# Battery backup module for a storage controller

**Who and why**
- Makers of small disk arrays need it. When mains fails, the controller must run long enough to copy its write cache to flash.
- A technician swaps the module in the field.

**Power**
- Deliver 130 W for 2 minutes, at 8 to 12 V.
- Recharge within 2 hours from the host's 12 V line, drawing 2 A at most.
- Report charge and health over the host's two-wire bus.
- No single fault may overcharge, short or overheat the battery.

**Fit** (seen from the front, module lying in its bay)
- Body section 40 mm wide, 21 mm high. Length 190 mm at most, grips included.
- Right side: guide key 12 × 3 mm, 1.2 mm proud, at mid-height, its middle 94 mm behind the front face.
- Left side: the bay has a catch pocket 7 mm high and 2.5 mm deep, centred 10.8 mm above the module's bottom. The lip to catch on ends 1.2 mm behind the module's front face.
- The bay covers the sides, but fingers can reach the first 10 mm of the top and underside. Only the lowest 6 mm of the left side is open, over the first 40 mm, for a flying lead.
- The lead ends in a plug for the host's 14-way, 4.2 mm dual-row header. Three ways carry the output, three the return.

**Handling**
- Swap by hand, without tools. One finger releases the module with less than 10 N.
- Once latched, it stays in against a 40 N pull.
- A 50 N tug on the lead must not reach the electrical joints.
- Mass 200 g at most, lead included.
- Rating, serial and date labels sit on the underside and must not rub in the bay.

**Environment**
- Air up to 40 °C, with no airflow through the module.
- Shock of 100 g in any direction.
- Any plastic in the enclosure to UL 94 V-0.

**Volume**
- 30,000 a year.

---

## What 130 W for two minutes asks for

The energy is 130 W × 120 s = 15.6 kJ, or 4.3 Wh.

The 8 to 12 V window picks the chemistry. Three ordinary lithium-ion cells reach 12.6 V when full, and two fall below 8 V in use. Three lithium iron phosphate cells give 9.9 V nominal and 10.8 V at full charge, which a 12 V line can supply through a step-down charger. Cells of 1.1 Ah store 10.9 Wh, 2.5 times the need.

Under load I expect about 9.0 V, so the current is 130 / 9.0 = 14.4 A. I design the power path for 15 A, or 148 W at the nominal 9.9 V.

## Fitting three round cells into 40 × 21 mm

The cells are 18.4 mm across and 65 mm long.

| Layout | Size | Verdict |
|---|---|---|
| Three in line | 195 mm long | over 190 before any latch |
| Three abreast | 55.2 mm wide | over 40 |
| Triangle | 34.3 mm high | over 21 |
| Two abreast, one ahead | 138 mm with an 8 mm gap | fits |

The last layout leaves the room beside the third cell for the board, and 30 mm at the front for latch and lead. The board wraps round that cell.

Height sets the wall: 18.4 mm of cell, 0.2 mm clearance above and below, and two walls of 1.1 mm make 21.0 mm. The corners below round cells are empty, so the lid's long edges are bevelled.

## Holding the cells against 100 g

A 39 g cell pushes with 0.039 × 981 = 38 N. It lies in saddles, on a silicone bead of 10 × 32 mm, which sees 0.12 MPa. Ribs stand 0.1 mm from both ends of each cell. The Z-shaped tabs between cells and board can flex by that play.

## Closing a shell that has no room for screws

| Closure | Verdict |
|---|---|
| Screws at both ends | a 4.4 mm boss does not fit in the 2.5 mm behind the pair |
| Welded seam | the board would still need its own fixing |
| Hooks at the far end, ridges along the sides, one screw in front | chosen |

The one screw clamps lid, board and case together. The hooks bend 0.5 mm over about 8.9 mm, a strain near 1%. Foam pads bond the lid's bevels to the cells, so its middle cannot lift far if a ridge slips.

## A latch released from the front

A sprung arm moulded into the side wall would be out of reach, because the bay covers it. I use a bolt that slides across the front, with a button in the end face.

- The nose stands 2.2 mm beyond the 40 mm width. A travel of 2.8 mm takes it about 0.5 mm below the wall's face.
- The spring has 0.4 mm wire, a 2.8 mm mean diameter and 10 active coils, so its rate is about 1.0 N/mm. It gives 2.5 N at rest and 5.4 N open.
- With 50 N at the very tip of the nose, the worst section is 1.0 mm thick and sees 22 MPa. The nose's overhang raises the force on the wall's edge behind it to about 59 N, and 59 / (0.8 × 6) = 12 MPa.
- Finger grooves 1 mm deep in both faces give the grip for pulling.

## Carrying 15 A, and surviving one fault

The strips are 12 × 0.3 mm, so 15 / 3.6 = 4.2 A/mm². Three wires each way carry 5 A each, in contacts rated for 9 A.

A thermal fuse, a 20 A fuse and two switches lie in series with the cells. All but the thermal fuse sit on the board, whose parts the program leaves out. Two switches are needed because one alone would let the host's rail feed back through its body diode. The charger limits its own voltage, and a separate monitor can cut the charge path.

The tap wire carries only measuring current from the bridge strip. Without a fuse of its own, a short across two cells would drive some 66 A through it, at 6.6 V and about 0.1 Ω. So a 0.5 A fuse, 3 × 8 mm in its sleeve, lies in the groove over the pair, 3.4 mm from the strip and 2.8 mm clear of the case. Even with 0.5 Ω in the loop, a short across one cell drives 3.3 / 0.5 = 6.6 A, 13 times its rating.

## Keeping a tug off the solder

Fourteen 2 mm wires leave in one row. A soft block moulded round them has a flange behind the case's wall and a foot behind a shoulder of the lid. The flange alone would see 50 / 53 mm² = 0.9 MPa.

## Pieces and how they are made

At 30,000 a year, moulds and dies are worthwhile.

| Piece | Material | Process and what it asks |
|---|---|---|
| Case, lid | PC-ABS V0 | injection moulding: draft, 1 mm ribs, slides for the side openings, key, ridges and barbs |
| Latch bolt | PA6 V0 | injection moulding: pockets to even out the walls |
| Latch button | PC-ABS V0, blue | injection moulding, parted across its middle |
| Latch spring | stainless steel 304 | coiled, ends closed |
| Cell tabs, bridge strip | copper, nickel-plated | stamping: one thickness, round corners |
| Insulating rings, end insulator | adhesive fish paper | steel-rule die |
| Foam pads | foam, adhesive on both faces | steel-rule die |
| Labels | polyester | steel-rule die |
| Strain relief | soft PVC | moulded over the wires |
| Board | FR4, four layers | parts on one side, slots for the tabs |

Cells, screw, thermistors, thermal fuse, tap fuse, silicone, wire, plug housing, contacts and tape are bought.

An aluminium shell of the same wall (about 25 cm³) would add some 40 g and break the mass limit. It would also need insulating.

## Order of assembly

1. Stick a ring on each positive end, then laser weld the tabs and the bridge strip. Glue the tap fuse, its wire already on it and capped, over the pair and solder it to the strip.
2. Solder lead, thermistors and thermal fuse to the dead board. Then solder the tabs, negative first, and the tap wire last.
3. Glue the thermistors and the thermal fuse to the cells, and cover the bridge strip with its insulator.
4. Put bolt and spring into the case, and snap the button in from outside.
5. Lay the silicone beads and lower cells and board into the case.
6. Stick the pads in the lid, snap it on and drive the screw.
7. Calibrate, test and label.

## Check against the brief

| Target | Verdict |
|---|---|
| 130 W for 2 min, 8 to 12 V | energy met, 10.9 Wh; voltage under load to be tested |
| Recharge in 2 h, 2 A at most | about 1 A drawn; 1.1 Ah at 1 A takes 1.1 h plus the taper; to be tested |
| Reporting on the bus | by the board's processor; to be tested |
| One fault | to be tested; a short at the tap wire drives at least 6.6 A through its 0.5 A fuse |
| Section 40 × 21, length 190 | met: 40 × 21, and 173.8 mm over the button |
| Key and catch pocket | met: key as given; nose 6 mm high, 2.2 mm out, catch face 1.4 mm behind the front |
| Lead opening and header | met: wires leave within 34.5 mm of the front, below 5 mm; 14-way plug |
| Release under 10 N, no tools | spring 5.4 N at full travel; friction to be tested |
| 40 N pull | met by calculation at 50 N |
| 50 N tug on the lead | to be tested |
| 200 g | about 180 g estimated; to be weighed |
| Labels clear of the bay | met: 0.1 mm thick in fields 0.2 mm deep |
| 40 °C air | 13 W in the cells for 2 min warms 117 g by about 13 K; to be tested |
| 100 g shock | missed at the latch: along the pull it sees 0.2 × 981 = 196 N at the mass limit, against the 50 N it is sized for; cells to be tested, 0.12 MPa in the bead |
| V-0 | case, lid, bolt and button are of V0 grades, rating at 0.9 mm wall to be confirmed; strain relief, foam and labels to be tested |

One weak spot I don't accept. The model that follows has no cure for it yet, and it holds up the release:
- The latch is sized for a pull by hand, not for a 100 g shock in that direction. The bolt's nose, its pocketed body and the wall's edge behind the nose must be sized for the 196 N at the nose's tip and shock-tested.

Weak spots I accept:
- There is no second over-voltage chip behind charger and monitor.
- The 1 mm ribs behind a 1.1 mm wall may leave faint sinks.
- The button's prongs strain about 3% as they snap in.
- The shell is not sealed. Its gaps let a venting cell's gas out, but they also admit dust.

design.py (build123d, millimetres) builds the pieces and their assembly, and ends with product, the parts list, where each made piece names the folder of its shop programs. Its other words: bodies: what moves as one, the first standing still; joins: how the copies of a body hold; joints: a tree, each at 0 in the pose drawn; stops: copies that meet at the end of a range; springs: their two ends; cables: drawn only; order: each copy with the way it comes from, and how far; show: about six seconds of the product at work; slack: loose by nature, but captive; part_of: the larger machine; in_place: wound, tied or threaded where it sits; yearly: how many are made in a year; spec: the ratings, loads, sizes and flows of such a product; tools: tool points with their payload.

FILE: design.py
"""Battery backup unit of a storage controller: three LiFePO4 cells, 9.9 V, 15 A, 10.9 Wh. It lies on its lid."""
from math import atan, cos, degrees, radians, sin, tan

from build123d import *


# Case and lid
LENGTH, WIDTH, HEIGHT, SEAM, WALL = 172, 40, 21, 4.5, 1.1
DRAFT, RIB_DRAFT, RIB, PLAY = 1, 0.5, 1, 0.1
END, SIDE, FLOOR = LENGTH / 2, WIDTH / 2, HEIGHT - WALL
IN_END, IN_SIDE = END - WALL, SIDE - WALL
ROOT_END, ROOT_SIDE = IN_END + 0.4, IN_SIDE + 0.4  # ribs end inside the walls
CORNER, EDGE, REVEAL = 1, 0.5, 0.2
INSIDE_R, ROOT_R = WALL / 2, WALL / 3  # inside corners; less where ribs stand behind a face that shows, against sinks
LID_FLAT, LID_RIM = 27, 0.8
BEVEL = atan((SEAM - LID_RIM) / (SIDE - LID_FLAT / 2))
CREASE_X = LID_FLAT / 2 - WALL * tan(BEVEL / 2)  # where the bevel begins inside
GRIP_Y, GRIP_SPAN, GRIP_R, GRIP_DEPTH = -81.3, 14, 4.4, 1
GATES_Y, DIMPLE_D, DIMPLE_DEPTH, GATE_D = (-46, -1.3, 43.4), 4, 0.2, 1.5
KEY_Y, KEY_Z, KEY_L, KEY_H, KEY_OUT = 8, 10.5, 12, 3, 1.2
FIELD_W, FIELD_DEPTH, FIELD_CUT = 24.6, 0.2, 3
MARK_FIELD, LABEL_FIELD = (51.6, 76.8), (-51.5, 41.8)
NOTCH, NOTCH_X = (-82, -51.5), -17.2
TONGUE_T, TONGUE_H, TONGUE_END = 0.9, 2, END - 5
HOOK_X, HOOK_W, HOOK_Z, HOOK_NOSE, BARB = 9, 6, 13.5, 2, 0.5
DETENT_Y, DETENT_L, DETENT_Z, DETENT = 10, 112, 5.5, 0.3
SCREW_Y, WELL_D, SEAT_Z = -74.3, 5.8, 4.8
SCREW_D, SCREW_L, SCREW_HOLE, PILOT_D, BOSS_D, BOSS_FLOOR = 2.2, 9.5, 2.5, 1.9, 4.4, 0.9

# Latch
LATCH_Z, TRAVEL, RUN = 10.8, 2.8, 0.2
WINDOW_X, WINDOW_H = (-17, -6.4), 6.4
BUTTON_L, BUTTON_H, BUTTON_OUT, CREST_L, RIDGES, RIDGE_R = 7, 4.8, 1.8, 2.8, 7, 0.2
ARROW, ARROW_DEPTH = 1.8, 0.2
BUTTON_X = WINDOW_X[1] - TRAVEL - BUTTON_L / 2
NOSE_H, NOSE_OUT, NOSE_LAND, RAMP_L = 6, 2.2, 0.5, 2.6
BOLT_L, BOLT_T, BOLT_H, BOLT_Y, BOLT_WALL = 16, 3.4, 8, -82.9, 1.5
BOLT_X = -IN_SIDE + (LATCH_Z + BOLT_H / 2 - SEAM) * tan(radians(DRAFT))  # its shoulder, on the side wall
SOCKET_W, SOCKET_H, PRONG_GAP, PRONG_BARB, PRONG_HEAD = 3.2, 3.4, 1, 0.3, 1.1
ROD_D, ROD_L, LEDGES_X = 2, 13.5, (-14, -5)
SPRING_D, SPRING_WIRE, SPRING_L, SPRING_FREE, SPRING_COILS = 3.2, 0.4, 11, 13.5, 10
SPRING_X = BOLT_X + BOLT_L

# Three 18650 cells along y, a pair abreast at the far end and the third ahead of them
CELL_D, CELL_L, CAP_D, CAP_H = 18.4, 65, 6.6, 1.2
CELL_X, CELL_Z, CELL_GAP, CELL_PLAY = 9.4, 10.5, 8, 0.2
PAIR_FAR = 82.4
PAIR_NEAR = PAIR_FAR - CELL_L
THIRD_FAR = PAIR_NEAR - CELL_GAP
THIRD_NEAR = THIRD_FAR - CELL_L
SADDLES_Y, THIRD_SADDLES_Y, SADDLE_Z, SADDLE_OPEN = (30, 66), (-41, -5), 14, (8, 16)
STOP_Z, FAR_STOP_Z, STOP_X, STOP_L, STOP_LEAD = 15.5, 17.2, 2, 6, 0.5
BED_W, BED_L = 10, 32
STRIP_T, STRIP_W, STRIP_R = 0.3, 12, 1
TAB_H, TAB_LIFT, TAB_JOG, TAB_TAIL, BEND_R = 6, 0.3, CELL_GAP / 2, 2.6, 0.3
BRIDGE_L, LUG_W, LUG_L, LUG_HOLE, LUG_Y = 27, 3, 2.5, 1, -7
PAPER_T, RING_D, RING_HOLE = 0.3, 18, 9

# Board, which wraps round the third cell
BOARD_Z, BOARD_T, BOARD_SIDE, BOARD_NEAR, BOARD_GAP, BOARD_R, BOARD_LAP, BOARD_PLAY = 6.8, 1.6, 17.6, -80.7, 0.5, 0.8, 1, 0.15
BOARD_TOP, ARM_X, LINK_Y = BOARD_Z + BOARD_T, -0.3, THIRD_FAR + TAB_JOG
LEFT_POSTS_Y, RIGHT_POSTS_Y, LID_POSTS_Y = (-72, -60, -30, 3), (-72, -60, LINK_Y), (-30, 3)
SLOT_L, SLOT_PLAY = STRIP_W + 0.8, 0.3
# plated slots for plus, link and minus: x, y, width
SLOTS = [(-CELL_X, LINK_Y + STRIP_T / 2, STRIP_T + SLOT_PLAY), (CELL_X, LINK_Y, 2 * STRIP_T + SLOT_PLAY), (CELL_X, THIRD_NEAR - TAB_JOG + STRIP_T / 2, STRIP_T + SLOT_PLAY)]
TAP_HOLE, FUSE_HOLES = (-3.2, 0.8), ((-4.2, 10.3), (-4.2, 6))
THERMISTOR_HOLES = (((-2.6, -10.8), (-2.6, -13.2)), ((-5.6, -49.7), (-3.2, -49.7)))

# Under the cells: the thermal fuse and a thermistor between the pair, and a thermistor on the third cell
FUSE_D, FUSE_L, FUSE_Y = 4.4, 15, 22
THERMISTOR_D, THERMISTOR_L, THERMISTOR_Y, THIRD_THERMISTOR_Y, THIRD_THERMISTOR_TURN = 3, 8, 46, -27, 40
LEAD_D, LEAD_Z, THIN_LEAD_Z = 1.8, 2.1, 4.5

# Over the pair, between the far saddle and the bridge strip: the tap wire's own fuse
TAP_FUSE_D, TAP_FUSE_L, TAP_FUSE_Y = 3, 8, 71

# Harness; the plug is of the 4.2 mm dual-row power family, 14 ways
WIRE_D, WIRE_Y, WIRE_Z = 2, -53.5, 3.8
LEDGE_Z = WIRE_Z - WIRE_D / 2
HOLE_ROWS, HOLE_Y, HOLE_D = (-5.5, -8.5), -53, 1.5  # for stranded 18 AWG, 1.24 across
RELIEF_X, RELIEF_END, RELIEF_WEB = (-14.6, -11.5), 0.8, 0.8
PITCH, WAYS, PLUG_W, PLUG_L, PLUG_BODY, SLEEVE, SLEEVE_L = 4.2, 7, 9.6, 30, 10, 3.6, 9.6
CAVITY = ((0, (3.4, 3.4, 9)), (9, (2.1, 2.1, 11)), (11, (2.1, 2.6, 3)))  # wire entry, contact's bore, recess for its lances
PLUG_AT, PLUG_LEAN = (-30.3, -28, 8), 8
TAPE_AT, TAPE_TURN, TAPE_D, TAPE_T, TAPE_L = (-43.8, -37, 5), 14, 10, 0.5, 11

# Pieces cut from soft sheet: width, length, corner radius, thickness
SHIELD, PAD = (32, 13, 4, PAPER_T), (4, 55, 1, 1)
LABEL_T = 0.1
RATING, SERIAL, DATE, SEAL = (24, 45, 1.5, LABEL_T), (8.8, 38, 1.5, LABEL_T), (3, 24, 1.2, LABEL_T), (7.8, 15, 0.5, LABEL_T)
RATING_AT, SERIAL_AT, DATE_AT, SEAL_X = (0, -28.6), (7.6, 15.5), (1.5, 22.5), 7

UP = (Align.CENTER, Align.CENTER, Align.MIN)
BACK = Pos(0, 0, HEIGHT) * Rot(0, 180, 0)  # the case's flat face, looking in


def between(x0, x1, y0, y1):
    """A rectangle by its edges."""
    return Pos((x0 + x1) / 2, (y0 + y1) / 2) * Rectangle(abs(x1 - x0), abs(y1 - y0), mode=Mode.PRIVATE)


def across(middle):
    """The two faces of a rib."""
    return middle - RIB / 2, middle + RIB / 2


def ribs(root, tip, *outlines):
    """Drafted ribs between the heights root and tip; each outline is that of the tip."""
    with BuildPart() as part:
        for outline in outlines:
            with BuildSketch(Plane.XY.offset(tip)):
                add(between(*outline))
            extrude(amount=root - tip, taper=-RIB_DRAFT)
    return part.part


def grip(radius, under):
    """The finger groove's round-ended form, for a face at z = 0; only what lies more than under above that face."""
    with BuildPart() as part:
        with BuildSketch(Plane.XY.offset(GRIP_DEPTH - GRIP_R)):
            SlotCenterToCenter(GRIP_SPAN, 2 * radius)
            split(bisect_by=Plane.XZ)
        revolve(axis=Axis((0, 0, GRIP_DEPTH - GRIP_R), (1, 0, 0)))
        split(bisect_by=Plane.XY.offset(under))
    return Pos(0, GRIP_Y) * part.part


def saddle(y, cells_x):
    """A cross rib, hollowed to the cells that lie in it."""
    with BuildPart() as part:
        add(ribs(FLOOR, SADDLE_Z, (ARM_X - BOARD_LAP / 2 if min(cells_x) > 0 else -ROOT_SIDE, ROOT_SIDE, *across(y))))
        with BuildSketch(Plane.XZ.offset(-y)):
            with Locations(*[(x, CELL_Z) for x in cells_x]):
                Circle(CELL_D / 2 + CELL_PLAY)
                Rectangle(SADDLE_OPEN[0], HEIGHT)  # no feather edges
                Rectangle(SADDLE_OPEN[1], CELL_D / 2)
        extrude(amount=RIB, both=True, mode=Mode.SUBTRACT)
    return part.part


def end_stops(x, y0, y1, tip=STOP_Z):
    """Two ribs on edge, with lead-ins, in the room from y0 to y1 beside the rim of the cell at x."""
    with BuildPart() as part:
        add(ribs(FLOOR, tip, *[(*across(x + side), y0 + PLAY, y1 - PLAY) for side in (-STOP_X, STOP_X)]))
        chamfer(part.edges().group_by(Axis.Z)[0].filter_by(Axis.X), STOP_LEAD)
    return part.part


def bolt_port(reach):
    """The opening for the bolt's nose, from inside the side wall to x = -reach; it is open to the seam."""
    half = (BOLT_T + PLAY) / 2 + RUN
    with BuildPart() as port:
        with BuildSketch(Plane.XY.offset(SEAM)):
            add(between(-reach, 0.5 - IN_SIDE, BOLT_Y - half, BOLT_Y + half))
        extrude(amount=LATCH_Z + NOSE_H / 2 + RUN - SEAM, taper=RIB_DRAFT)
    return port.part


def windows(reach):
    """The button's window, and the two for the lid's hooks, from inside the end walls to y = reach."""
    with BuildPart() as near:
        with BuildSketch(Plane.XZ.offset(IN_END - 0.3)):
            add(between(*WINDOW_X, LATCH_Z - WINDOW_H / 2, LATCH_Z + WINDOW_H / 2))
        extrude(amount=reach - IN_END + 0.3)
    with BuildPart() as far:
        with BuildSketch(Plane.XZ.offset(0.3 - IN_END)):
            with Locations((-HOOK_X, HOOK_Z + HOOK_NOSE / 2), (HOOK_X, HOOK_Z + HOOK_NOSE / 2)):
                Rectangle(HOOK_W + 2 * RUN, HOOK_NOSE + 2 * RUN)
        extrude(amount=IN_END - 0.3 - reach)
    return near.part, far.part


def detents(length):
    """A ridge along each of the lid's tongues keeps the seam shut; its groove in the case is shallow enough to strip off the core"""
    root, rise = IN_SIDE - 2 * PLAY, DETENT + PLAY
    with BuildPart() as part:
        with BuildSketch(Plane.XZ.offset(-DETENT_Y)):
            Polygon((root, DETENT_Z - rise), (root + rise, DETENT_Z), (root + rise, DETENT_Z + RUN), (root, SEAM + TONGUE_H), align=None)
            mirror(about=Plane.YZ)
        extrude(amount=length / 2, both=True)
    return part.part


def bolt_channel():
    """Guide wall, ledges and spring seat, on the stretch of floor that is carried round the finger groove"""
    guide, seat, root = BOLT_Y + BOLT_T / 2 + RUN + PLAY, SPRING_X + SPRING_L, FLOOR + PLAY
    with BuildPart() as channel:
        with Locations((0, GRIP_Y, FLOOR)):
            Box(2 * WIDTH, WIDTH, WALL / 2, align=UP)
        add(BACK * grip(GRIP_R + WALL, WALL / 2))
        add(ribs(root, BOARD_TOP, (-ROOT_SIDE, seat + 2 * WALL, guide, guide + RIB), (seat, seat + RIB, -ROOT_END, guide + RIB / 2))
            + ribs(root, LATCH_Z + BOLT_H / 2 + RUN, *[(*across(x), -ROOT_END, guide + RIB / 2) for x in LEDGES_X]))
        fillet(channel.edges(Select.NEW).filter_by_position(Axis.Z, FLOOR - GRIP_DEPTH - PLAY, root), ROOT_R)
        with BuildSketch():
            add(between(-ROOT_SIDE, ROOT_SIDE, -ROOT_END, GRIP_Y + GRIP_R))
        extrude(amount=HEIGHT, mode=Mode.INTERSECT)
        # the seat is notched for the rod
        with BuildSketch(Plane.XY.offset(SEAM)):
            with Locations((seat, BOLT_Y)):
                Rectangle(3 * WALL, ROD_D + 2 * RUN)
        extrude(amount=LATCH_Z + ROD_D / 2 + RUN - SEAM, taper=RIB_DRAFT, mode=Mode.SUBTRACT)
        # the button's barbs run in a gap of the guide wall
        with BuildSketch(Plane.XY.offset(SEAM)):
            with Locations((BUTTON_X + TRAVEL / 2, guide + RIB / 2)):
                Rectangle(SOCKET_W + 2 * PRONG_BARB + TRAVEL + 1, 2 * RIB)
        extrude(amount=LATCH_Z + SOCKET_H / 2 + 2 * RUN - SEAM, taper=RIB_DRAFT, mode=Mode.SUBTRACT)
    return channel.part


def make_case():
    sunk, post = CAP_H - PAPER_T, BOARD_SIDE - BOARD_LAP
    with BuildPart() as case:
        with BuildSketch(Plane.XY.offset(SEAM)):
            RectangleRounded(WIDTH, LENGTH, CORNER)
        extrude(amount=HEIGHT - SEAM, taper=DRAFT)
        fillet(case.edges().group_by(Axis.Z)[-1], EDGE)
        with BuildSketch(Plane.XY.offset(SEAM)):
            RectangleRounded(2 * IN_SIDE, 2 * IN_END, CORNER - REVEAL)
        extrude(amount=FLOOR - SEAM, taper=DRAFT, mode=Mode.SUBTRACT)
        # shadow line along the seam
        with BuildSketch(Plane.XY.offset(SEAM)):
            Rectangle(WIDTH + 2, LENGTH + 2)
            RectangleRounded(WIDTH - 2 * REVEAL, LENGTH - 2 * REVEAL, CORNER - REVEAL, mode=Mode.SUBTRACT)
            add(between(-SIDE, WALL - IN_SIDE, *NOTCH))  # over the harness it takes the whole rim
        extrude(amount=EDGE, mode=Mode.SUBTRACT)
        # three gate dimples, each round its pip; the mould feeds only the middle one
        with BuildSketch(Plane.XY.offset(HEIGHT)):
            with Locations(*[(0, y) for y in GATES_Y]):
                Circle(DIMPLE_D / 2)
        extrude(amount=-DIMPLE_DEPTH, taper=60, mode=Mode.SUBTRACT)
        with Locations(*[(0, y, HEIGHT - DIMPLE_DEPTH) for y in GATES_Y]):
            Cylinder(GATE_D / 2, DIMPLE_DEPTH, align=UP)
        # guide key
        with BuildSketch(Plane.YZ.offset(SIDE + KEY_OUT)):
            with Locations((KEY_Y, KEY_Z)):
                Rectangle(KEY_L, KEY_H)
        extrude(amount=-KEY_OUT - WALL / 2)
        chamfer(case.faces().sort_by(Axis.X)[-1].edges().filter_by(Axis.Z), EDGE)
        # saddles, and stops at both ends of each cell; at a plus end the rim lies sunk behind the cap
        add([saddle(y, (-CELL_X, CELL_X)) for y in SADDLES_Y] + [saddle(y, (CELL_X,)) for y in THIRD_SADDLES_Y])
        add([end_stops(CELL_X, THIRD_NEAR - STOP_L, THIRD_NEAR), end_stops(CELL_X, THIRD_FAR - sunk, PAIR_NEAR), end_stops(-CELL_X, PAIR_NEAR - STOP_L, PAIR_NEAR + sunk),
             end_stops(CELL_X, PAIR_FAR - sunk, ROOT_END + PLAY, FAR_STOP_Z), end_stops(-CELL_X, PAIR_FAR, ROOT_END + PLAY, FAR_STOP_Z)])
        # the wall between cell and board, and stepped posts that seat the board and centre it
        add(ribs(FLOOR, BOARD_TOP, (*across(ARM_X - BOARD_LAP / 2), THIRD_NEAR, THIRD_FAR)))
        add(ribs(FLOOR, BOARD_Z, *[(-ROOT_SIDE, -post, *across(y)) for y in LEFT_POSTS_Y], *[(post, ROOT_SIDE, *across(y)) for y in RIGHT_POSTS_Y]))
        with BuildSketch(Plane.XY.offset(BOARD_Z)):
            add(between(-BOARD_SIDE - BOARD_PLAY, BOARD_SIDE + BOARD_PLAY, BOARD_NEAR, PAIR_NEAR))
        extrude(amount=BOARD_T, taper=RIB_DRAFT, mode=Mode.SUBTRACT)
        # screw boss
        with BuildSketch(Plane.XY.offset(BOARD_TOP)):
            with Locations((0, SCREW_Y)):
                Circle(BOSS_D / 2)
        extrude(amount=FLOOR - BOARD_TOP, taper=-RIB_DRAFT)
        with BuildSketch(Plane.XY.offset(BOARD_TOP)):
            with Locations((0, SCREW_Y)):
                Circle(PILOT_D / 2)
        extrude(amount=HEIGHT - BOSS_FLOOR - BOARD_TOP, taper=RIB_DRAFT, mode=Mode.SUBTRACT)
        # a radius wherever a wall, rib or boss meets the floor
        fillet(case.faces().filter_by(Plane.XY).filter_by_position(Axis.Z, FLOOR - PLAY, FLOOR + PLAY).edges(), ROOT_R)
        # the inside corner is square where the bolt's shoulder seats
        with BuildSketch(Plane.XY.offset(SEAM)):
            add(between(-IN_SIDE, 2 * CORNER - IN_SIDE, -IN_END, 2 * CORNER - IN_END))
        extrude(amount=LATCH_Z + BOLT_H / 2 + RUN - SEAM, taper=DRAFT, mode=Mode.SUBTRACT)
        # the bolt's channel, and the finger groove over it
        add(bolt_channel())
        add(BACK * grip(GRIP_R, 0), mode=Mode.SUBTRACT)
        add([bolt_port(SIDE + 1), *windows(END), detents(DETENT_L + 1)], mode=Mode.SUBTRACT)
    return case.part


def lid_room():
    """The hollow of the lid, between its tongues."""
    x = IN_SIDE - PLAY - TONGUE_T
    half = [(CREASE_X, WALL), (x - 0.05, WALL + (x - 0.05 - CREASE_X) * tan(BEVEL)), (x, SEAM + TONGUE_H)]
    with BuildPart() as room:
        with BuildSketch(Plane.XZ):
            Polygon(*half, *[(-u, v) for u, v in reversed(half)], align=None)
        extrude(amount=END, both=True)
        with BuildSketch(Plane.XY.offset(SEAM + TONGUE_H)):
            Rectangle(WIDTH, 2 * IN_END)
        extrude(amount=-SEAM - TONGUE_H, taper=DRAFT, mode=Mode.INTERSECT)
        fillet(room.edges().filter_by_position(Axis.Z, 0, SEAM + TONGUE_H - PLAY), INSIDE_R)
    return room.part

def make_lid():
    hook, bolt_under = IN_END - 0.3, LATCH_Z - BOLT_H / 2 - RUN
    with BuildPart() as lid:
        with BuildSketch(Plane.XY.offset(SEAM)):
            RectangleRounded(WIDTH, LENGTH, CORNER)
        extrude(amount=-SEAM, taper=DRAFT)
        with BuildSketch(Plane.XZ):
            Polygon((LID_FLAT / 2, 0), (SIDE, 0), (SIDE, SEAM - LID_RIM), align=None)
            mirror(about=Plane.YZ)
        extrude(amount=END, both=True, mode=Mode.SUBTRACT)
        # tongues that locate it in the case
        tongue = IN_SIDE - PLAY
        add(ribs(SEAM, SEAM + TONGUE_H, (tongue - 2 * TONGUE_T, tongue, -TONGUE_END, TONGUE_END), (-tongue, 2 * TONGUE_T - tongue, NOTCH[1] + TONGUE_T, TONGUE_END)))
        add(lid_room(), mode=Mode.SUBTRACT)
        add(grip(GRIP_R + WALL, WALL / 2))
        add(grip(GRIP_R, 0), mode=Mode.SUBTRACT)
        # sunk fields for the moulder's marks and the labels
        with BuildSketch():
            add(between(-FIELD_W / 2, FIELD_W / 2, *LABEL_FIELD))
            chamfer(vertices().group_by(Axis.Y)[0].sort_by(Axis.X)[-1], FIELD_CUT)
            add(between(-FIELD_W / 2, FIELD_W / 2, *MARK_FIELD))
        extrude(amount=FIELD_DEPTH, mode=Mode.SUBTRACT)
        # harness notch: the wires lie in one row on its ledge
        with BuildSketch():
            add(between(-SIDE, NOTCH_X, *NOTCH))
        extrude(amount=SEAM, mode=Mode.SUBTRACT)
        with BuildSketch(Plane.XY.offset(LEDGE_Z)):
            add(between(-SIDE, -LID_FLAT / 2, *NOTCH))
        extrude(amount=SEAM - LEDGE_Z, mode=Mode.SUBTRACT)
        # the strain relief sits between the ledge's shoulder and a rib
        with BuildSketch(Plane.XZ.offset(-NOTCH[1])):
            shoulder = RELIEF_X[0] - PLAY
            Polygon((shoulder, LEDGE_Z), (NOTCH_X + PLAY, LEDGE_Z), (shoulder, WALL), align=None)
        extrude(amount=NOTCH[1] - NOTCH[0])
        add(ribs(WALL, LEDGE_Z - RUN, (RELIEF_X[1] + PLAY, RELIEF_X[1] + PLAY + RIB, WIRES_Y[-1], WIRES_Y[0])))
        # screw well
        with BuildSketch(Plane.XY.offset(WALL)):
            with Locations((0, SCREW_Y)):
                Circle(WELL_D / 2 + WALL)
        extrude(amount=BOARD_Z - WALL, taper=DRAFT)
        with BuildSketch():
            with Locations((0, SCREW_Y)):
                Circle(WELL_D / 2)
        extrude(amount=SEAT_Z, taper=DRAFT, mode=Mode.SUBTRACT)
        with Locations((0, SCREW_Y)):
            Cylinder(SCREW_HOLE / 2, BOARD_Z, align=UP, mode=Mode.SUBTRACT)
        # ribs under the board and the bolt, and a tab that shuts the bolt's port
        add(ribs(WALL, BOARD_Z, *[(-LID_FLAT / 2, ARM_X - BOARD_LAP, *across(y)) for y in LID_POSTS_Y]))
        add(ribs(WALL, bolt_under, *[(*across(x), 0.15 - IN_END, NOTCH[0] - RUN) for x in LEDGES_X]))
        add(ribs(SEAM, LATCH_Z - NOSE_H / 2 - RUN, (PLAY - SIDE, -IN_SIDE - PLAY, BOLT_Y - BOLT_T / 2, NOTCH[0])))
        add(detents(DETENT_L))
        # snap hooks at the far end
        with BuildSketch(Plane.YZ):
            Polygon((hook - 1.1, WALL), (hook + 0.4, WALL), (hook + 0.4, SEAM), (hook + 0.15, SEAM), (hook, HOOK_Z - PLAY), (IN_END - 0.15 + BARB, HOOK_Z - PLAY),
                    (IN_END - 0.15 + BARB, HOOK_Z + 0.3), (hook - 0.2, HOOK_Z + HOOK_NOSE), (hook - 0.7, HOOK_Z + HOOK_NOSE), align=None)
        finger = extrude(amount=HOOK_W / 2, both=True, mode=Mode.PRIVATE)
        with Locations((-HOOK_X, 0), (HOOK_X, 0)):
            add(finger)
    return lid.part

def make_bolt():
    """Its origin is the middle of its shoulder; the nose points to -x."""
    tip, socket = -SIDE - NOSE_OUT - BOLT_X, BUTTON_X - BOLT_X
    with BuildPart() as bolt:
        Box(BOLT_L, BOLT_T, BOLT_H, align=(Align.MIN, Align.CENTER, Align.CENTER))
        # nose: a square catch face toward the grip, a ramp toward the bay that begins inside the wall
        with BuildSketch():
            Polygon((0, -BOLT_T / 2), (0, BOLT_T / 2), (tip + RAMP_L, BOLT_T / 2), (tip, NOSE_LAND - BOLT_T / 2), (tip, -BOLT_T / 2), align=None)
        extrude(amount=NOSE_H / 2, both=True)
        with Locations(Plane.YZ.offset(BOLT_L)):
            Cylinder(ROD_D / 2, ROD_L, align=UP)
        # socket for the button, and pockets that keep the walls even
        with Locations((socket, 0)):
            Box(SOCKET_W, BOLT_T, SOCKET_H, mode=Mode.SUBTRACT)
        with BuildSketch(Plane.XZ.offset(-BOLT_T / 2)):
            add(between(BOLT_WALL, BOLT_L - BOLT_WALL, BOLT_WALL - BOLT_H / 2, BOLT_H / 2 - BOLT_WALL))
            with Locations((socket, 0)):
                Rectangle(SOCKET_W + 2 * BOLT_WALL, BOLT_H, mode=Mode.SUBTRACT)
        extrude(amount=BOLT_T - BOLT_WALL, taper=DRAFT, mode=Mode.SUBTRACT)
    return bolt.part


def make_button():
    """Its origin is the middle of the face that sits on the bolt."""
    flush = -END - (BOLT_Y - BOLT_T / 2)
    toe, crest = Vector(-BUTTON_L / 2, flush), Vector(BUTTON_L / 2 - CREST_L, flush - BUTTON_OUT)
    with BuildPart() as button:
        with BuildSketch():
            with BuildLine():
                ramp = SagittaArc(toe, crest, 0.4)
                Polyline(crest, (BUTTON_L / 2, crest.Y), (BUTTON_L / 2, 0), (-BUTTON_L / 2, 0), toe)
            make_face()
            with Locations(*[ramp @ ((k + 0.6) / (RIDGES + 0.4)) for k in range(RIDGES)]):
                Circle(RIDGE_R)
        extrude(amount=BUTTON_H / 2, both=True)
        chamfer(button.faces().sort_by(Axis.Y)[0].edges().sort_by(Axis.X)[-1], 0.4)
        # a sunk arrow on the crest points the way
        with BuildSketch(Plane.XZ.offset(-crest.Y)):
            Polygon((crest.X + 0.3, -ARROW / 2), (crest.X + 0.3 + ARROW, 0), (crest.X + 0.3, ARROW / 2), align=None)
        extrude(amount=-ARROW_DEPTH, mode=Mode.SUBTRACT)
        # two prongs snap through the bolt
        with BuildSketch():
            x, neck = (SOCKET_W - PLAY) / 2, BOLT_T + PLAY
            Polygon((PRONG_GAP / 2, 0), (x, 0), (x, neck), (x + PRONG_BARB, neck), (x + PRONG_BARB, neck + RUN), (x, neck + PRONG_HEAD),
                    (PRONG_GAP / 2, neck + PRONG_HEAD), align=None)
            mirror(about=Plane.YZ)
        extrude(amount=(SOCKET_H - RUN) / 2, both=True)
    return button.part


def make_spring():
    """The room that the coil takes as fitted"""
    with BuildPart() as spring:
        with BuildSketch():
            Circle(SPRING_D / 2)
            Circle(SPRING_D / 2 - SPRING_WIRE, mode=Mode.SUBTRACT)
        extrude(amount=SPRING_L)
    return spring.part


def make_screw():
    """Thread-forming pan head screw, 2.2 x 9.5."""
    with BuildPart() as screw:
        with BuildSketch(Plane.XZ):
            Polygon((0, -SCREW_L), (0.2, -SCREW_L), (SCREW_D / 2, 1.8 - SCREW_L), (SCREW_D / 2, 0), (2.1, 0), (2.1, 1.1), (1.4, 1.8), (0, 1.8), align=None)
        revolve()
        with BuildSketch(Plane.XY.offset(1.8)):
            Rectangle(2.2, 0.5)
            Rectangle(0.5, 2.2)
        extrude(amount=-1, mode=Mode.SUBTRACT)
    return screw.part


def make_cell():
    with BuildPart() as cell:
        Cylinder(CELL_D / 2, CELL_L - CAP_H, align=UP)
        chamfer(cell.edges().filter_by(GeomType.CIRCLE), 0.4)
        Cylinder(CAP_D / 2, CELL_L, align=UP)
    return cell.part


def make_ring():
    with BuildPart() as ring:
        with BuildSketch():
            Circle(RING_D / 2)
            Circle(RING_HOLE / 2, mode=Mode.SUBTRACT)
        extrude(amount=PAPER_T)
    return ring.part


def make_tab():
    """A Z: the leg's welding face is y = 0, the jog stands free over the board at z = 0 and gives with the cell, the tail goes through a slot."""
    top, tail = TAB_LIFT + STRIP_T, TAB_JOG - STRIP_T
    with BuildPart() as tab:
        with BuildSketch(Plane.YZ):
            Polygon((0, TAB_LIFT), (tail, TAB_LIFT), (tail, -TAB_TAIL), (TAB_JOG, -TAB_TAIL), (TAB_JOG, top), (STRIP_T, top), (STRIP_T, TAB_H), (0, TAB_H), align=None)
            for y, z, radius in ((STRIP_T, top, BEND_R), (tail, TAB_LIFT, BEND_R), (0, TAB_LIFT, BEND_R + STRIP_T), (TAB_JOG, top, BEND_R + STRIP_T)):
                fillet(vertices().sort_by_distance((y, z, 0))[0], radius)
        extrude(amount=STRIP_W / 2, both=True)
        ends = tab.edges().filter_by(Axis.Y).group_by(Axis.Z)
        fillet(ends[0] + ends[-1], STRIP_R)
    return tab.part


def make_bridge():
    with BuildPart() as bridge:
        with BuildSketch():
            RectangleRounded(BRIDGE_L, STRIP_W, STRIP_R)
            with Locations((0, -STRIP_W / 2)):
                RectangleRounded(LUG_W, 2 * LUG_L, STRIP_R)
            fillet(vertices().sort_by_distance((0, -STRIP_W / 2, 0))[:2], STRIP_R / 2)
            with Locations((0, LUG_Y)):
                Circle(LUG_HOLE / 2, mode=Mode.SUBTRACT)
        extrude(amount=STRIP_T)
    return bridge.part


def cut_sheet(width, length, radius, thickness):
    with BuildPart() as sheet:
        with BuildSketch():
            RectangleRounded(width, length, radius)
        extrude(amount=thickness)
    return sheet.part


def make_shield():
    return cut_sheet(*SHIELD)


def make_pad():
    return cut_sheet(*PAD)


def make_bed():
    """Silicone adhesive between a cell and the case's floor, about the cell's axis"""
    with BuildPart() as bed:
        with BuildSketch(Plane.XZ):
            add(between(-BED_W / 2, BED_W / 2, 0, FLOOR - CELL_Z))
            Circle(CELL_D / 2, mode=Mode.SUBTRACT)
            split(bisect_by=Plane.XZ.offset(-CELL_D / 4), keep=Keep.BOTTOM)
        extrude(amount=BED_L / 2, both=True)
    return bed.part


def wire_row(x0, x1):
    """The harness where it runs straight through the strain relief; the wires touch, and the melt stops short of that line."""
    with BuildPart() as row:
        with BuildSketch(Plane.YZ.offset(x0)):
            with Locations(*[(y, WIRE_Z) for y in WIRES_Y]):
                Circle(WIRE_D / 2)
            add(between(WIRES_Y[-1], WIRES_Y[0], WIRE_Z - RELIEF_WEB / 2, WIRE_Z + RELIEF_WEB / 2))
        extrude(amount=x1 - x0)
    return row.part


def make_relief():
    """Moulded round the wires and fused to their PVC. A pull goes through its flange into the case's wall and through its foot into the lid"""
    (outer, inner), flange, foot = RELIEF_X, BOARD_PLAY - IN_SIDE, WALL + PLAY
    with BuildPart() as relief:
        with BuildSketch(Plane.XZ.offset(-WIRES_Y[0] - WIRE_D / 2 - RELIEF_END)):
            Polygon((inner, foot), (inner, BOARD_Z), (flange, BOARD_Z), (flange, WIRE_Z), (outer, WIRE_Z), (outer, foot + (-outer - CREASE_X) * tan(BEVEL)), (-CREASE_X, foot), align=None)
        extrude(amount=2 * WAYS * WIRE_D + 2 * RELIEF_END)
        add(wire_row(-SIDE, 0), mode=Mode.SUBTRACT)
    return relief.part


def make_rating_label():
    with BuildPart() as label:
        with BuildSketch():
            Rectangle(*RATING[:2])
            chamfer(vertices().group_by(Axis.Y)[0].sort_by(Axis.X)[-1], FIELD_CUT)
            fillet(vertices(), RATING[2])
        extrude(amount=LABEL_T)
    return label.part


def make_serial_label():
    return cut_sheet(*SERIAL)


def make_date_label():
    return cut_sheet(*DATE)


def make_seal():
    return cut_sheet(*SEAL)


BOARD_OUTLINE = [(-BOARD_SIDE, BOARD_NEAR), (BOARD_SIDE, BOARD_NEAR), (BOARD_SIDE, THIRD_NEAR - BOARD_GAP), (ARM_X, THIRD_NEAR - BOARD_GAP),
                 (ARM_X, THIRD_FAR + BOARD_GAP), (BOARD_SIDE, THIRD_FAR + BOARD_GAP), (BOARD_SIDE, PAIR_NEAR - BOARD_GAP), (-BOARD_SIDE, PAIR_NEAR - BOARD_GAP)]


def make_board():
    with BuildPart() as board:
        with BuildSketch():
            Polygon(*BOARD_OUTLINE, align=None)
            fillet(vertices(), BOARD_R)
            with Locations((0, SCREW_Y)):
                Circle(SCREW_HOLE / 2, mode=Mode.SUBTRACT)
            for x, y, width in SLOTS:
                with Locations((x, y)):
                    SlotOverall(SLOT_L, width, mode=Mode.SUBTRACT)
            with Locations(*WIRE_HOLES):
                Circle(HOLE_D / 2, mode=Mode.SUBTRACT)
        extrude(amount=BOARD_T)
    return board.part


def probe(diameter, length):
    with BuildPart() as body:
        Cylinder(diameter / 2, length, align=UP)
        fillet(body.edges().filter_by(GeomType.CIRCLE), 0.8)
    return body.part


def make_thermistor():
    return probe(THERMISTOR_D, THERMISTOR_L)


def make_thermal_fuse():
    return probe(FUSE_D, FUSE_L)


def make_tap_fuse():
    return probe(TAP_FUSE_D, TAP_FUSE_L)


# Way k of the plug takes wire k; the even ways are in the row toward the case.
WAY = [((-1) ** k * PITCH / 2, (WAYS // 2 - k // 2) * PITCH) for k in range(2 * WAYS)]


def make_plug():
    """The wires enter at z = 0."""
    with BuildPart() as plug:
        Box(PLUG_W, PLUG_L, PLUG_BODY, align=UP)
        Box(PLUG_W + 1, PLUG_L, 1, align=UP)
        with BuildSketch(Plane.XY.offset(PLUG_BODY)):
            for k, way in enumerate(WAY):
                sleeve = Rectangle(SLEEVE, SLEEVE, mode=Mode.PRIVATE)
                keyed = (k % 2 + (k // 2) // 2) % 2 == 0
                add(Pos(*way) * (sleeve.face().chamfer_2d(0.9, 0.9, sleeve.vertices().group_by(Axis.X)[-1]) if keyed else sleeve))
        extrude(amount=SLEEVE_L)
        # thumb latch
        with BuildSketch(Plane.XZ):
            x = -PLUG_W / 2
            Polygon((x, 6), (x, 7.5), (x - 1.8, 7.5), (x - 1.8, 13), (x - 0.8, 13), (x - 2, 15), (x - 2.8, 15), (x - 2.8, 3), (x - 3.6, 0.5), (x - 2.4, 0.5), (x - 1.8, 3), (x - 1.8, 6), align=None)
        extrude(amount=1.7, both=True)
        for z, size in CAVITY:
            with Locations(*[(*way, z) for way in WAY]):
                Box(*size, align=UP, mode=Mode.SUBTRACT)
    return plug.part


def make_contact():
    """Crimp barrel, square socket and two lances"""
    with BuildPart() as contact:
        with Locations((0, 0, 2)):
            Cylinder(1.3, 7, align=UP)
        with Locations((0, 0, 9)):
            Box(1.9, 1.9, 9, align=UP)
        with BuildSketch(Plane.YZ):
            Polygon((-1.28, 11), (1.28, 11), (0.95, 13), (-0.95, 13), align=None)
        extrude(amount=0.4, both=True)
        with Locations((0, 0, 10)):
            Box(1.2, 1.2, 8, align=UP, mode=Mode.SUBTRACT)
        Cylinder(WIRE_D / 2, 6, align=UP, mode=Mode.SUBTRACT)
    return contact.part


def make_tape():
    with BuildPart() as tape:
        with BuildSketch():
            Circle(TAPE_D / 2)
            Circle(TAPE_D / 2 - TAPE_T, mode=Mode.SUBTRACT)
        extrude(amount=TAPE_L)
    return tape.part


def nest(diameter):
    """How far from the cells' axes a rod of that diameter lies in the groove between the pair."""
    return ((CELL_D + diameter) ** 2 / 4 - CELL_X**2) ** 0.5


# Places
FORWARD, BACKWARD = Rot(-90, 0, 0), Rot(90, 0, 0)  # z along +y, z along -y
CELLS = [Pos(CELL_X, THIRD_NEAR, CELL_Z) * FORWARD, Pos(CELL_X, PAIR_NEAR, CELL_Z) * FORWARD, Pos(-CELL_X, PAIR_FAR, CELL_Z) * BACKWARD]  # from minus to plus
TABS = [(CELL_X, THIRD_NEAR, 180), (CELL_X, THIRD_FAR, 0), (CELL_X, PAIR_NEAR, 180), (-CELL_X, PAIR_NEAR, 180)]
ON_BEVEL = Pos(CREASE_X, 0, WALL) * Rot(0, -degrees(BEVEL), 0) * Pos(PAD[0] / 2 + PLAY, 0)
PADS = [Pos(0, near + CELL_L / 2) * Rot(0, 0, turn) * ON_BEVEL for near, turn in ((THIRD_NEAR, 0), (PAIR_NEAR, 0), (PAIR_NEAR, 180))]
BEDS = [Pos(x, sum(saddles) / 2, CELL_Z) for x, saddles in ((CELL_X, THIRD_SADDLES_Y), (CELL_X, SADDLES_Y), (-CELL_X, SADDLES_Y))]
FUSE_Z, TAP_Z, TAP_FUSE_Z = CELL_Z - nest(FUSE_D), CELL_Z + nest(1), CELL_Z + nest(TAP_FUSE_D)
THERMISTORS = [Vector(0, THERMISTOR_Y, CELL_Z - nest(THERMISTOR_D)),
               Vector(CELL_X, THIRD_THERMISTOR_Y, CELL_Z) + Vector(-(CELL_D + THERMISTOR_D) / 2, 0, 0).rotate(Axis.Y, -THIRD_THERMISTOR_TURN)]
PLUG = Pos(*PLUG_AT) * Rot(0, PLUG_LEAN, 0)
TAPE = Pos(*TAPE_AT) * Rot(0, 0, -TAPE_TURN) * BACKWARD * Pos(0, 0, -TAPE_L)
WIRES_Y = [WIRE_Y - k * WIRE_D for k in range(2 * WAYS)]
WIRE_HOLES = [(HOLE_ROWS[k % 2], HOLE_Y - k * WIRE_D) for k in range(2 * WAYS)]

# Wires from the far end of the notch: colour, top of its loop, middle of its run, place in the tape (across, up)
WIRES = [("black", (-29, -53.5, 1.5), (-38, -48, 1.2), (0, -2.8)),
         ("grey", (-30, -56.5, 1.5), (-40.5, -49, 1.2), (-2, -2.8)),
         ("black", (-32, -61, 1.2), (-43.5, -51.5, 1.8), (-3, -1)),
         ("brown", (-28, -60, 3.5), (-38.5, -53, 3.3), (-1, -1)),
         ("black", (-30.5, -67, 1.5), (-40, -55.5, 4), (-3, 0.9)),
         ("orange", (-28.5, -63.5, 4.5), (-40, -50.5, 6), (-2, 2.7)),
         ("yellow", (-28.5, -67, 3.8), (-36, -54.5, 7.5), (0, 2.7)),
         ("purple", (-26, -67.5, 5.5), (-34.5, -51.5, 5.5), (-1, 0.9)),
         ("red", (-27, -69.5, 4.5), (-34, -51, 9), (1, 0.9)),
         ("green", (-26.5, -73, 4.5), (-30.5, -55, 12), (2, 2.7)),
         ("red", (-24.5, -73, 6), (-26.5, -58, 11.5), (3, 0.9)),
         ("white", (-25, -76, 5.5), (-25, -59, 14), (3, -1)),
         ("red", (-24.5, -78.5, 5.5), (-24, -62.5, 11), (1, -1)),
         ("blue", (-23.5, -81, 5.5), (-22.3, -65, 12), (2, -2.8))]
COLOURS = {"black": "#202020", "grey": "#8a8a86", "brown": "#5e4030", "orange": "#d9702e", "yellow": "#e0b820", "purple": "#4b2f7e",
           "red": "#c8302c", "green": "#35a040", "white": "#ece6d4", "blue": "#1f62a8"}


def lead(d, colour, *stations):
    return {"d": d, "finish": f"{COLOURS[colour]} plastic", "through": [[*(body or ["frame"]), list(at), list(Vector(way).normalized())] for at, way, *body in stations]}


def harness_wire(k):
    colour, loop, run, (across, up) = WIRES[k]
    y, along, rising = WIRES_Y[k], (sin(radians(TAPE_TURN)), cos(radians(TAPE_TURN)), 0), (sin(radians(PLUG_LEAN)), 0, cos(radians(PLUG_LEAN)))
    taped = [(TAPE * Pos(across, up, z)).position for z in (TAPE_L, 0)]
    return lead(WIRE_D, colour, ((*WIRE_HOLES[k], BOARD_Z), (0, 0, -1)), ((RELIEF_X[1], y, WIRE_Z), (-1, 0, 0)), ((-SIDE, y, WIRE_Z), (-1, 0, 0)),
                (loop, Vector(run) - (-SIDE, y, WIRE_Z)), (run, taped[0] - loop), (taped[0], along), (taped[1], along),
                ((PLUG * Pos(*WAY[k], -1)).position, rising, "plug"), ((PLUG * Pos(*WAY[k], 4)).position, rising, "plug"))

def inner_leads():
    """The tap lies in the groove over the pair; the leads of thermal fuse and thermistors run under the cells and the board"""
    ahead, up, beside = (0, -1, 0), (0, 0, 1), -FUSE_D / 2 - 0.2
    leads = [lead(0.9, "orange", ((0, PAIR_FAR, CELL_Z - LUG_Y), ahead), ((0, TAP_FUSE_Y + TAP_FUSE_L, TAP_FUSE_Z), ahead)),
             lead(0.9, "orange", ((0, TAP_FUSE_Y, TAP_FUSE_Z), ahead), ((0, SADDLES_Y[1] + 1, TAP_Z), ahead), ((0, PAIR_NEAR, TAP_Z), ahead),
                  ((TAP_HOLE[0], THIRD_FAR - 2, TAP_Z), ahead), ((*TAP_HOLE, BOARD_TOP), (0, 0, -1))),
             lead(LEAD_D, "yellow", ((0, FUSE_Y + FUSE_L, FUSE_Z), (0, 1, 0)), ((beside, FUSE_Y + FUSE_L + 3, LEAD_Z), ahead), ((beside, PAIR_NEAR, LEAD_Z), ahead), ((*FUSE_HOLES[0], BOARD_Z), up)),
             lead(LEAD_D, "yellow", ((0, FUSE_Y, FUSE_Z), ahead), ((-1, LINK_Y, LEAD_Z + 1), ahead), ((*FUSE_HOLES[1], BOARD_Z), up))]
    for x, pair_hole, third_hole in zip((-0.35, 0.35), *THERMISTOR_HOLES):
        leads.append(lead(0.7, "black", (THERMISTORS[0] + (x, 0, 0), ahead), *[((x, y, FUSE_Z + FUSE_D / 2 + 0.4), ahead) for y in (FUSE_Y + FUSE_L, FUSE_Y)],
                          *[((x + 0.6, y, THIN_LEAD_Z), ahead) for y in (LINK_Y, pair_hole[1] + 5)], ((*pair_hole, BOARD_Z), up)))
        leads.append(lead(0.7, "black", (THERMISTORS[1] + (x, 0, 0), ahead), ((x, third_hole[1] + 8, THIN_LEAD_Z), ahead), ((*third_hole, BOARD_Z), up)))
    return leads


def copies(name, count):
    return [f"{name}-{k + 1}" for k in range(count)]


if __name__ == "__main__":
    cell, ring, tab, pad, bed, thermistor, contact = make_cell(), make_ring(), make_tab(), make_pad(), make_bed(), make_thermistor(), make_contact()
    assembly = Compound(children=[
        make_case(),  # Case-1
        make_lid(),  # Lid-1
        Pos(0, SCREW_Y, SEAT_Z) * Rot(180, 0, 0) * make_screw(),  # Screw-1
        Pos(BOLT_X, BOLT_Y, LATCH_Z) * make_bolt(),  # Latch bolt-1
        Pos(BUTTON_X, BOLT_Y - BOLT_T / 2, LATCH_Z) * make_button(),  # Latch button-1
        Pos(SPRING_X, BOLT_Y, LATCH_Z) * Rot(0, 90, 0) * make_spring(),  # Latch spring-1
        *[place * cell for place in CELLS],  # Cell
        *[place * Pos(0, 0, CELL_L - CAP_H) * ring for place in CELLS],  # Insulating ring
        *[Pos(x, y, BOARD_TOP) * Rot(0, 0, turn) * tab for x, y, turn in TABS],  # Cell tab
        Pos(0, PAIR_FAR + STRIP_T, CELL_Z) * BACKWARD * Rot(0, 0, 180) * make_bridge(),  # Bridge strip-1
        Pos(0, PAIR_FAR + STRIP_T + PAPER_T, CELL_Z) * BACKWARD * make_shield(),  # End insulator-1
        *[place * pad for place in PADS],  # Foam pad
        *[place * bed for place in BEDS],  # Cell adhesive
        Pos(0, 0, BOARD_Z) * make_board(),  # Board-1
        *[Pos(at) * FORWARD * thermistor for at in THERMISTORS],  # Thermistor
        Pos(0, FUSE_Y, FUSE_Z) * FORWARD * make_thermal_fuse(),  # Thermal fuse-1
        Pos(0, TAP_FUSE_Y, TAP_FUSE_Z) * FORWARD * make_tap_fuse(),  # Tap fuse-1
        make_relief(),  # Strain relief-1
        PLUG * make_plug(),  # Plug housing-1
        *[PLUG * Pos(*way) * contact for way in WAY],  # Socket contact
        TAPE * make_tape(),  # Tape wrap-1
        Pos(*RATING_AT, FIELD_DEPTH - LABEL_T) * make_rating_label(),  # Rating label-1
        Pos(*SERIAL_AT, FIELD_DEPTH - LABEL_T) * make_serial_label(),  # Serial label-1
        Pos(*DATE_AT, FIELD_DEPTH - LABEL_T) * make_date_label(),  # Date label-1
        Pos(SEAL_X, -END, SEAM) * Rot(90 - DRAFT, 0, 0) * Pos(0, SEAL[1] / 2 - SEAM + 0.5) * make_seal(),  # Seal label-1
    ])

SHELL = {"material": "PC-ABS V0", "finish": "#2b2c2e plastic"}
product = {
    "name": "Storage array battery backup unit",
    "yearly": 30000,
    "pieces": {
        "Case": {"folder": "case", **SHELL},
        "Lid": {"folder": "lid", **SHELL},
        "Screw": {"bought": "TAPPING 2.2x9.5"},
        "Latch bolt": {"folder": "bolt", "material": "PA6 V0", "finish": "#2b2c2e plastic"},
        "Latch button": {"folder": "button", "material": "PC-ABS V0", "finish": "#8593d0 plastic"},
        "Latch spring": {"folder": "spring", "material": "stainless steel 304", "finish": "stainless steel"},
        "Cell": {"bought": "LiFePO4 cell 18650 3.3 V 1.1 Ah 30 A", "material": "steel DC01", "finish": "#e3d27a plastic", "grams": 39},  # the steel is only its can
        "Insulating ring": {"folder": "ring", "material": "card", "finish": "#5f7f72 card"},  # adhesive fish paper
        "Cell tab": {"folder": "tab", "material": "copper", "finish": "nickel"},
        "Bridge strip": {"folder": "bridge", "material": "copper", "finish": "nickel"},
        "End insulator": {"folder": "shield", "material": "card", "finish": "#5f7f72 card"},  # adhesive fish paper
        "Foam pad": {"folder": "pad", "material": "foam", "finish": "dark grey foam"},  # adhesive on both faces
        "Cell adhesive": {"bought": "neutral-cure silicone adhesive V0, one bead", "material": "silicone", "finish": "white rubber", "grams": 0.3},
        "Board": {"folder": "board", "material": "FR4", "finish": "green"},
        "Thermistor": {"bought": "NTC thermistor 10 k, epoxy head 3 x 8, with leads", "material": "epoxy", "finish": "black plastic", "grams": 0.2},
        "Thermal fuse": {"bought": "axial thermal fuse 93 C 20 A, 4.4 x 15 in its sleeve, long sleeved leads", "material": "copper", "finish": "white plastic", "grams": 1.5},
        "Tap fuse": {"bought": "axial fuse 0.5 A 125 V DC, 3 x 8 in its sleeve, sleeved leads", "material": "epoxy", "finish": "black plastic", "grams": 0.3},
        "Strain relief": {"folder": "relief", "material": "PVC", "finish": "black plastic"},
        "Plug housing": {"bought": "receptacle housing 4.2 mm dual row 14 ways", "material": "PA6 V0", "finish": "#ebe3d3 plastic", "grams": 3},
        "Socket contact": {"bought": "crimp socket contact 4.2 mm family, 18 AWG, 9 A", "material": "brass C260", "finish": "tin", "grams": 0.15},
        "Tape wrap": {"bought": "cloth harness tape, wound", "material": "fabric", "finish": "#262626 fabric", "grams": 0.3},
        "Rating label": {"folder": "rating_label", "material": "PET", "finish": "white plastic"},
        "Serial label": {"folder": "serial_label", "material": "PET", "finish": "white plastic"},
        "Date label": {"folder": "date_label", "material": "PET", "finish": "white plastic"},
        "Seal label": {"folder": "seal_label", "material": "PET", "finish": "#a9cde0 plastic"},
    },
    "bodies": {"frame": ["Case-1"], "latch": ["Latch bolt-1", "Latch button-1"], "plug": ["Plug housing-1", *copies("Socket contact", 2 * WAYS)]},

    "joins": [
        ["Lid-1", "Case-1", "snap"],  # two hooks and the detent ridges; the screw holds the latch end
        ["Latch button-1", "Latch bolt-1", "snap"],
        *[[f"Insulating ring-{k}", f"Cell-{k}", "glue"] for k in (1, 2, 3)],
        # each cell is bonded to both shells, and so ties the lid's middle to the case
        *[[f"Cell adhesive-{k}", other, "glue"] for k in (1, 2, 3) for other in ("Case-1", f"Cell-{k}")],
        *[[f"Foam pad-{k}", other, "glue"] for k in (1, 2, 3) for other in ("Lid-1", f"Cell-{k}")],
        # laser spot welds, through the nickel-plated copper into the cells' ends
        *[[f"Cell tab-{k}", f"Cell-{c}", "weld"] for k, c in ((1, 1), (2, 1), (3, 2), (4, 3))],
        *[["Bridge strip-1", f"Cell-{k}", "weld"] for k in (2, 3)],
        *[[name, "Board-1", "solder"] for name in copies("Cell tab", 4)],
        ["End insulator-1", "Bridge strip-1", "glue"],
        ["Thermistor-1", "Cell-3", "glue"],
        ["Thermistor-2", "Cell-1", "glue"],
        ["Thermal fuse-1", "Cell-3", "glue"],
        ["Tap fuse-1", "Cell-3", "glue"],
        *[[name, "Plug housing-1", "snap"] for name in copies("Socket contact", 2 * WAYS)],
        *[[f"{name} label-1", "Lid-1", "glue"] for name in ("Rating", "Serial", "Date")],
        *[["Seal label-1", shell, "glue"] for shell in ("Case-1", "Lid-1")],  # it lies flat
    ],
    "joints": [{"name": "latch", "type": "slide", "on": "frame", "moves": "latch", "at": [BUTTON_X, BOLT_Y, LATCH_Z], "axis": [1, 0, 0], "range": [0, TRAVEL]},
               # the plug has no pivot, it dangles on its fourteen wires
               {"name": "plug", "type": "ball", "on": "frame", "moves": "plug", "at": list(PLUG_AT), "axis": [0, 0, 1], "slack": True}],
    "stops": [{"joint": "latch", "at": 0, "between": ["Latch bolt-1", "Case-1"]}, {"joint": "latch", "at": TRAVEL, "between": ["Latch button-1", "Case-1"]}],
    "springs": [{"copy": "Latch spring-1", "from": ["latch", [SPRING_X, BOLT_Y, LATCH_Z]], "to": ["frame", [SPRING_X + SPRING_L, BOLT_Y, LATCH_Z]]}],
    "cables": [*[harness_wire(k) for k in range(2 * WAYS)], *inner_leads()],
    "order": [
        {"put": ["Case-1"]},
        {"group": "latch", "steps": [{"put": ["Latch bolt-1"]}, {"put": ["Latch spring-1"], "from": [1, 0, 0], "travel": 20}]},
        {"put": ["@latch"], "from": [0, 0, -1], "travel": 20},
        {"put": ["Latch button-1"], "from": [0, -1, 0], "travel": 10},
        {"group": "core", "steps": [
            {"group": "pair", "steps": [
                {"put": ["Cell-2"]},
                {"put": ["Cell-3"], "from": [-1, 0, 0], "travel": 10},
                {"put": ["Insulating ring-2"], "from": [0, 1, 0], "travel": 10},
                {"put": ["Insulating ring-3"], "from": [0, -1, 0], "travel": 10},
                {"put": ["Bridge strip-1"], "from": [0, 1, 0], "travel": 10},
                {"put": ["Cell tab-3", "Cell tab-4"], "from": [0, -1, 0], "travel": 10},
                {"put": ["Tap fuse-1"], "from": [0, 0, 1], "travel": 10}]},
            {"group": "single", "steps": [
                {"put": ["Cell-1"]},
                {"put": ["Insulating ring-1"], "from": [0, 1, 0], "travel": 10},
                {"put": ["Cell tab-1"], "from": [0, -1, 0], "travel": 10},
                {"put": ["Cell tab-2"], "from": [0, 1, 0], "travel": 10}]},
            {"put": ["Board-1"]},
            {"group": "plug", "steps": [{"put": ["Plug housing-1"]}, {"put": copies("Socket contact", 2 * WAYS), "from": [-sin(radians(PLUG_LEAN)), 0, -cos(radians(PLUG_LEAN))], "travel": 25}]},
            # harness, thermistors and thermal fuse are soldered while the board is dead, the fuse with a heat clip on its leads
            {"put": ["Strain relief-1"], "from": [0, 0, -1], "travel": 10},  # it comes on the wires
            {"put": ["@plug"], "from": [-1, 0, 0], "travel": 20},
            {"put": ["Tape wrap-1"], "in_place": "wound"},
            {"put": [*copies("Thermistor", 2), "Thermal fuse-1"], "from": [0, 0, -1], "travel": 15},
            # the tabs' tails are soldered from the underside, minus first, and last the tap
            {"put": ["@single"], "from": [0, 0, 1], "travel": 25},
            {"put": ["@pair"], "from": [0, 0, 1], "travel": 25},
            {"put": ["End insulator-1"], "from": [0, 1, 0], "travel": 10}]},
        {"put": copies("Cell adhesive", 3), "in_place": "poured"},
        {"put": ["@core"], "from": [0, 0, -1], "travel": 30},
        {"group": "lid", "steps": [{"put": ["Lid-1"]}, {"put": copies("Foam pad", 3), "from": [0, 0, 1], "travel": 20}]},
        {"put": ["@lid"], "from": [0, 0, -1], "travel": 25},
        {"put": ["Screw-1"], "from": [0, 0, -1], "travel": 20},
        *[{"put": [f"{name} label-1"], "from": [0, 0, -1], "travel": 10} for name in ("Rating", "Serial", "Date")],
        {"put": ["Seal label-1"], "from": [0, -1, 0], "travel": 10},
    ],
    "show": [{"move": {"latch": TRAVEL}, "seconds": 1.5}, {"move": {"latch": 0}, "seconds": 1}, {"move": {"latch": TRAVEL}, "seconds": 2}, {"move": {"latch": 0}, "seconds": 1.5}],
    "part_of": "storage processor",
    "spec": {
        "volts": 9.9, "watts": 148, "grams": 180, "amps": {"Cell tab-1": 15, "Bridge strip-1": 15},
        "mates": [["Plug housing-1", "4.2 mm dual-row header, 14 ways"]],
        "swap": {"pull": [0, -1, 0], "grip": "Case-1", "release": "latch", "tools": False},  # the plug is pulled first
        "work": [{"drive": "latch", "by": "finger", "out": "latch", "travel": TRAVEL}],
        "loads": [{"on": "Latch bolt-1", "newtons": 50, "way": [0, 1, 0], "at": [-SIDE - 1, BOLT_Y - BOLT_T / 2, LATCH_Z]}],
    },
}
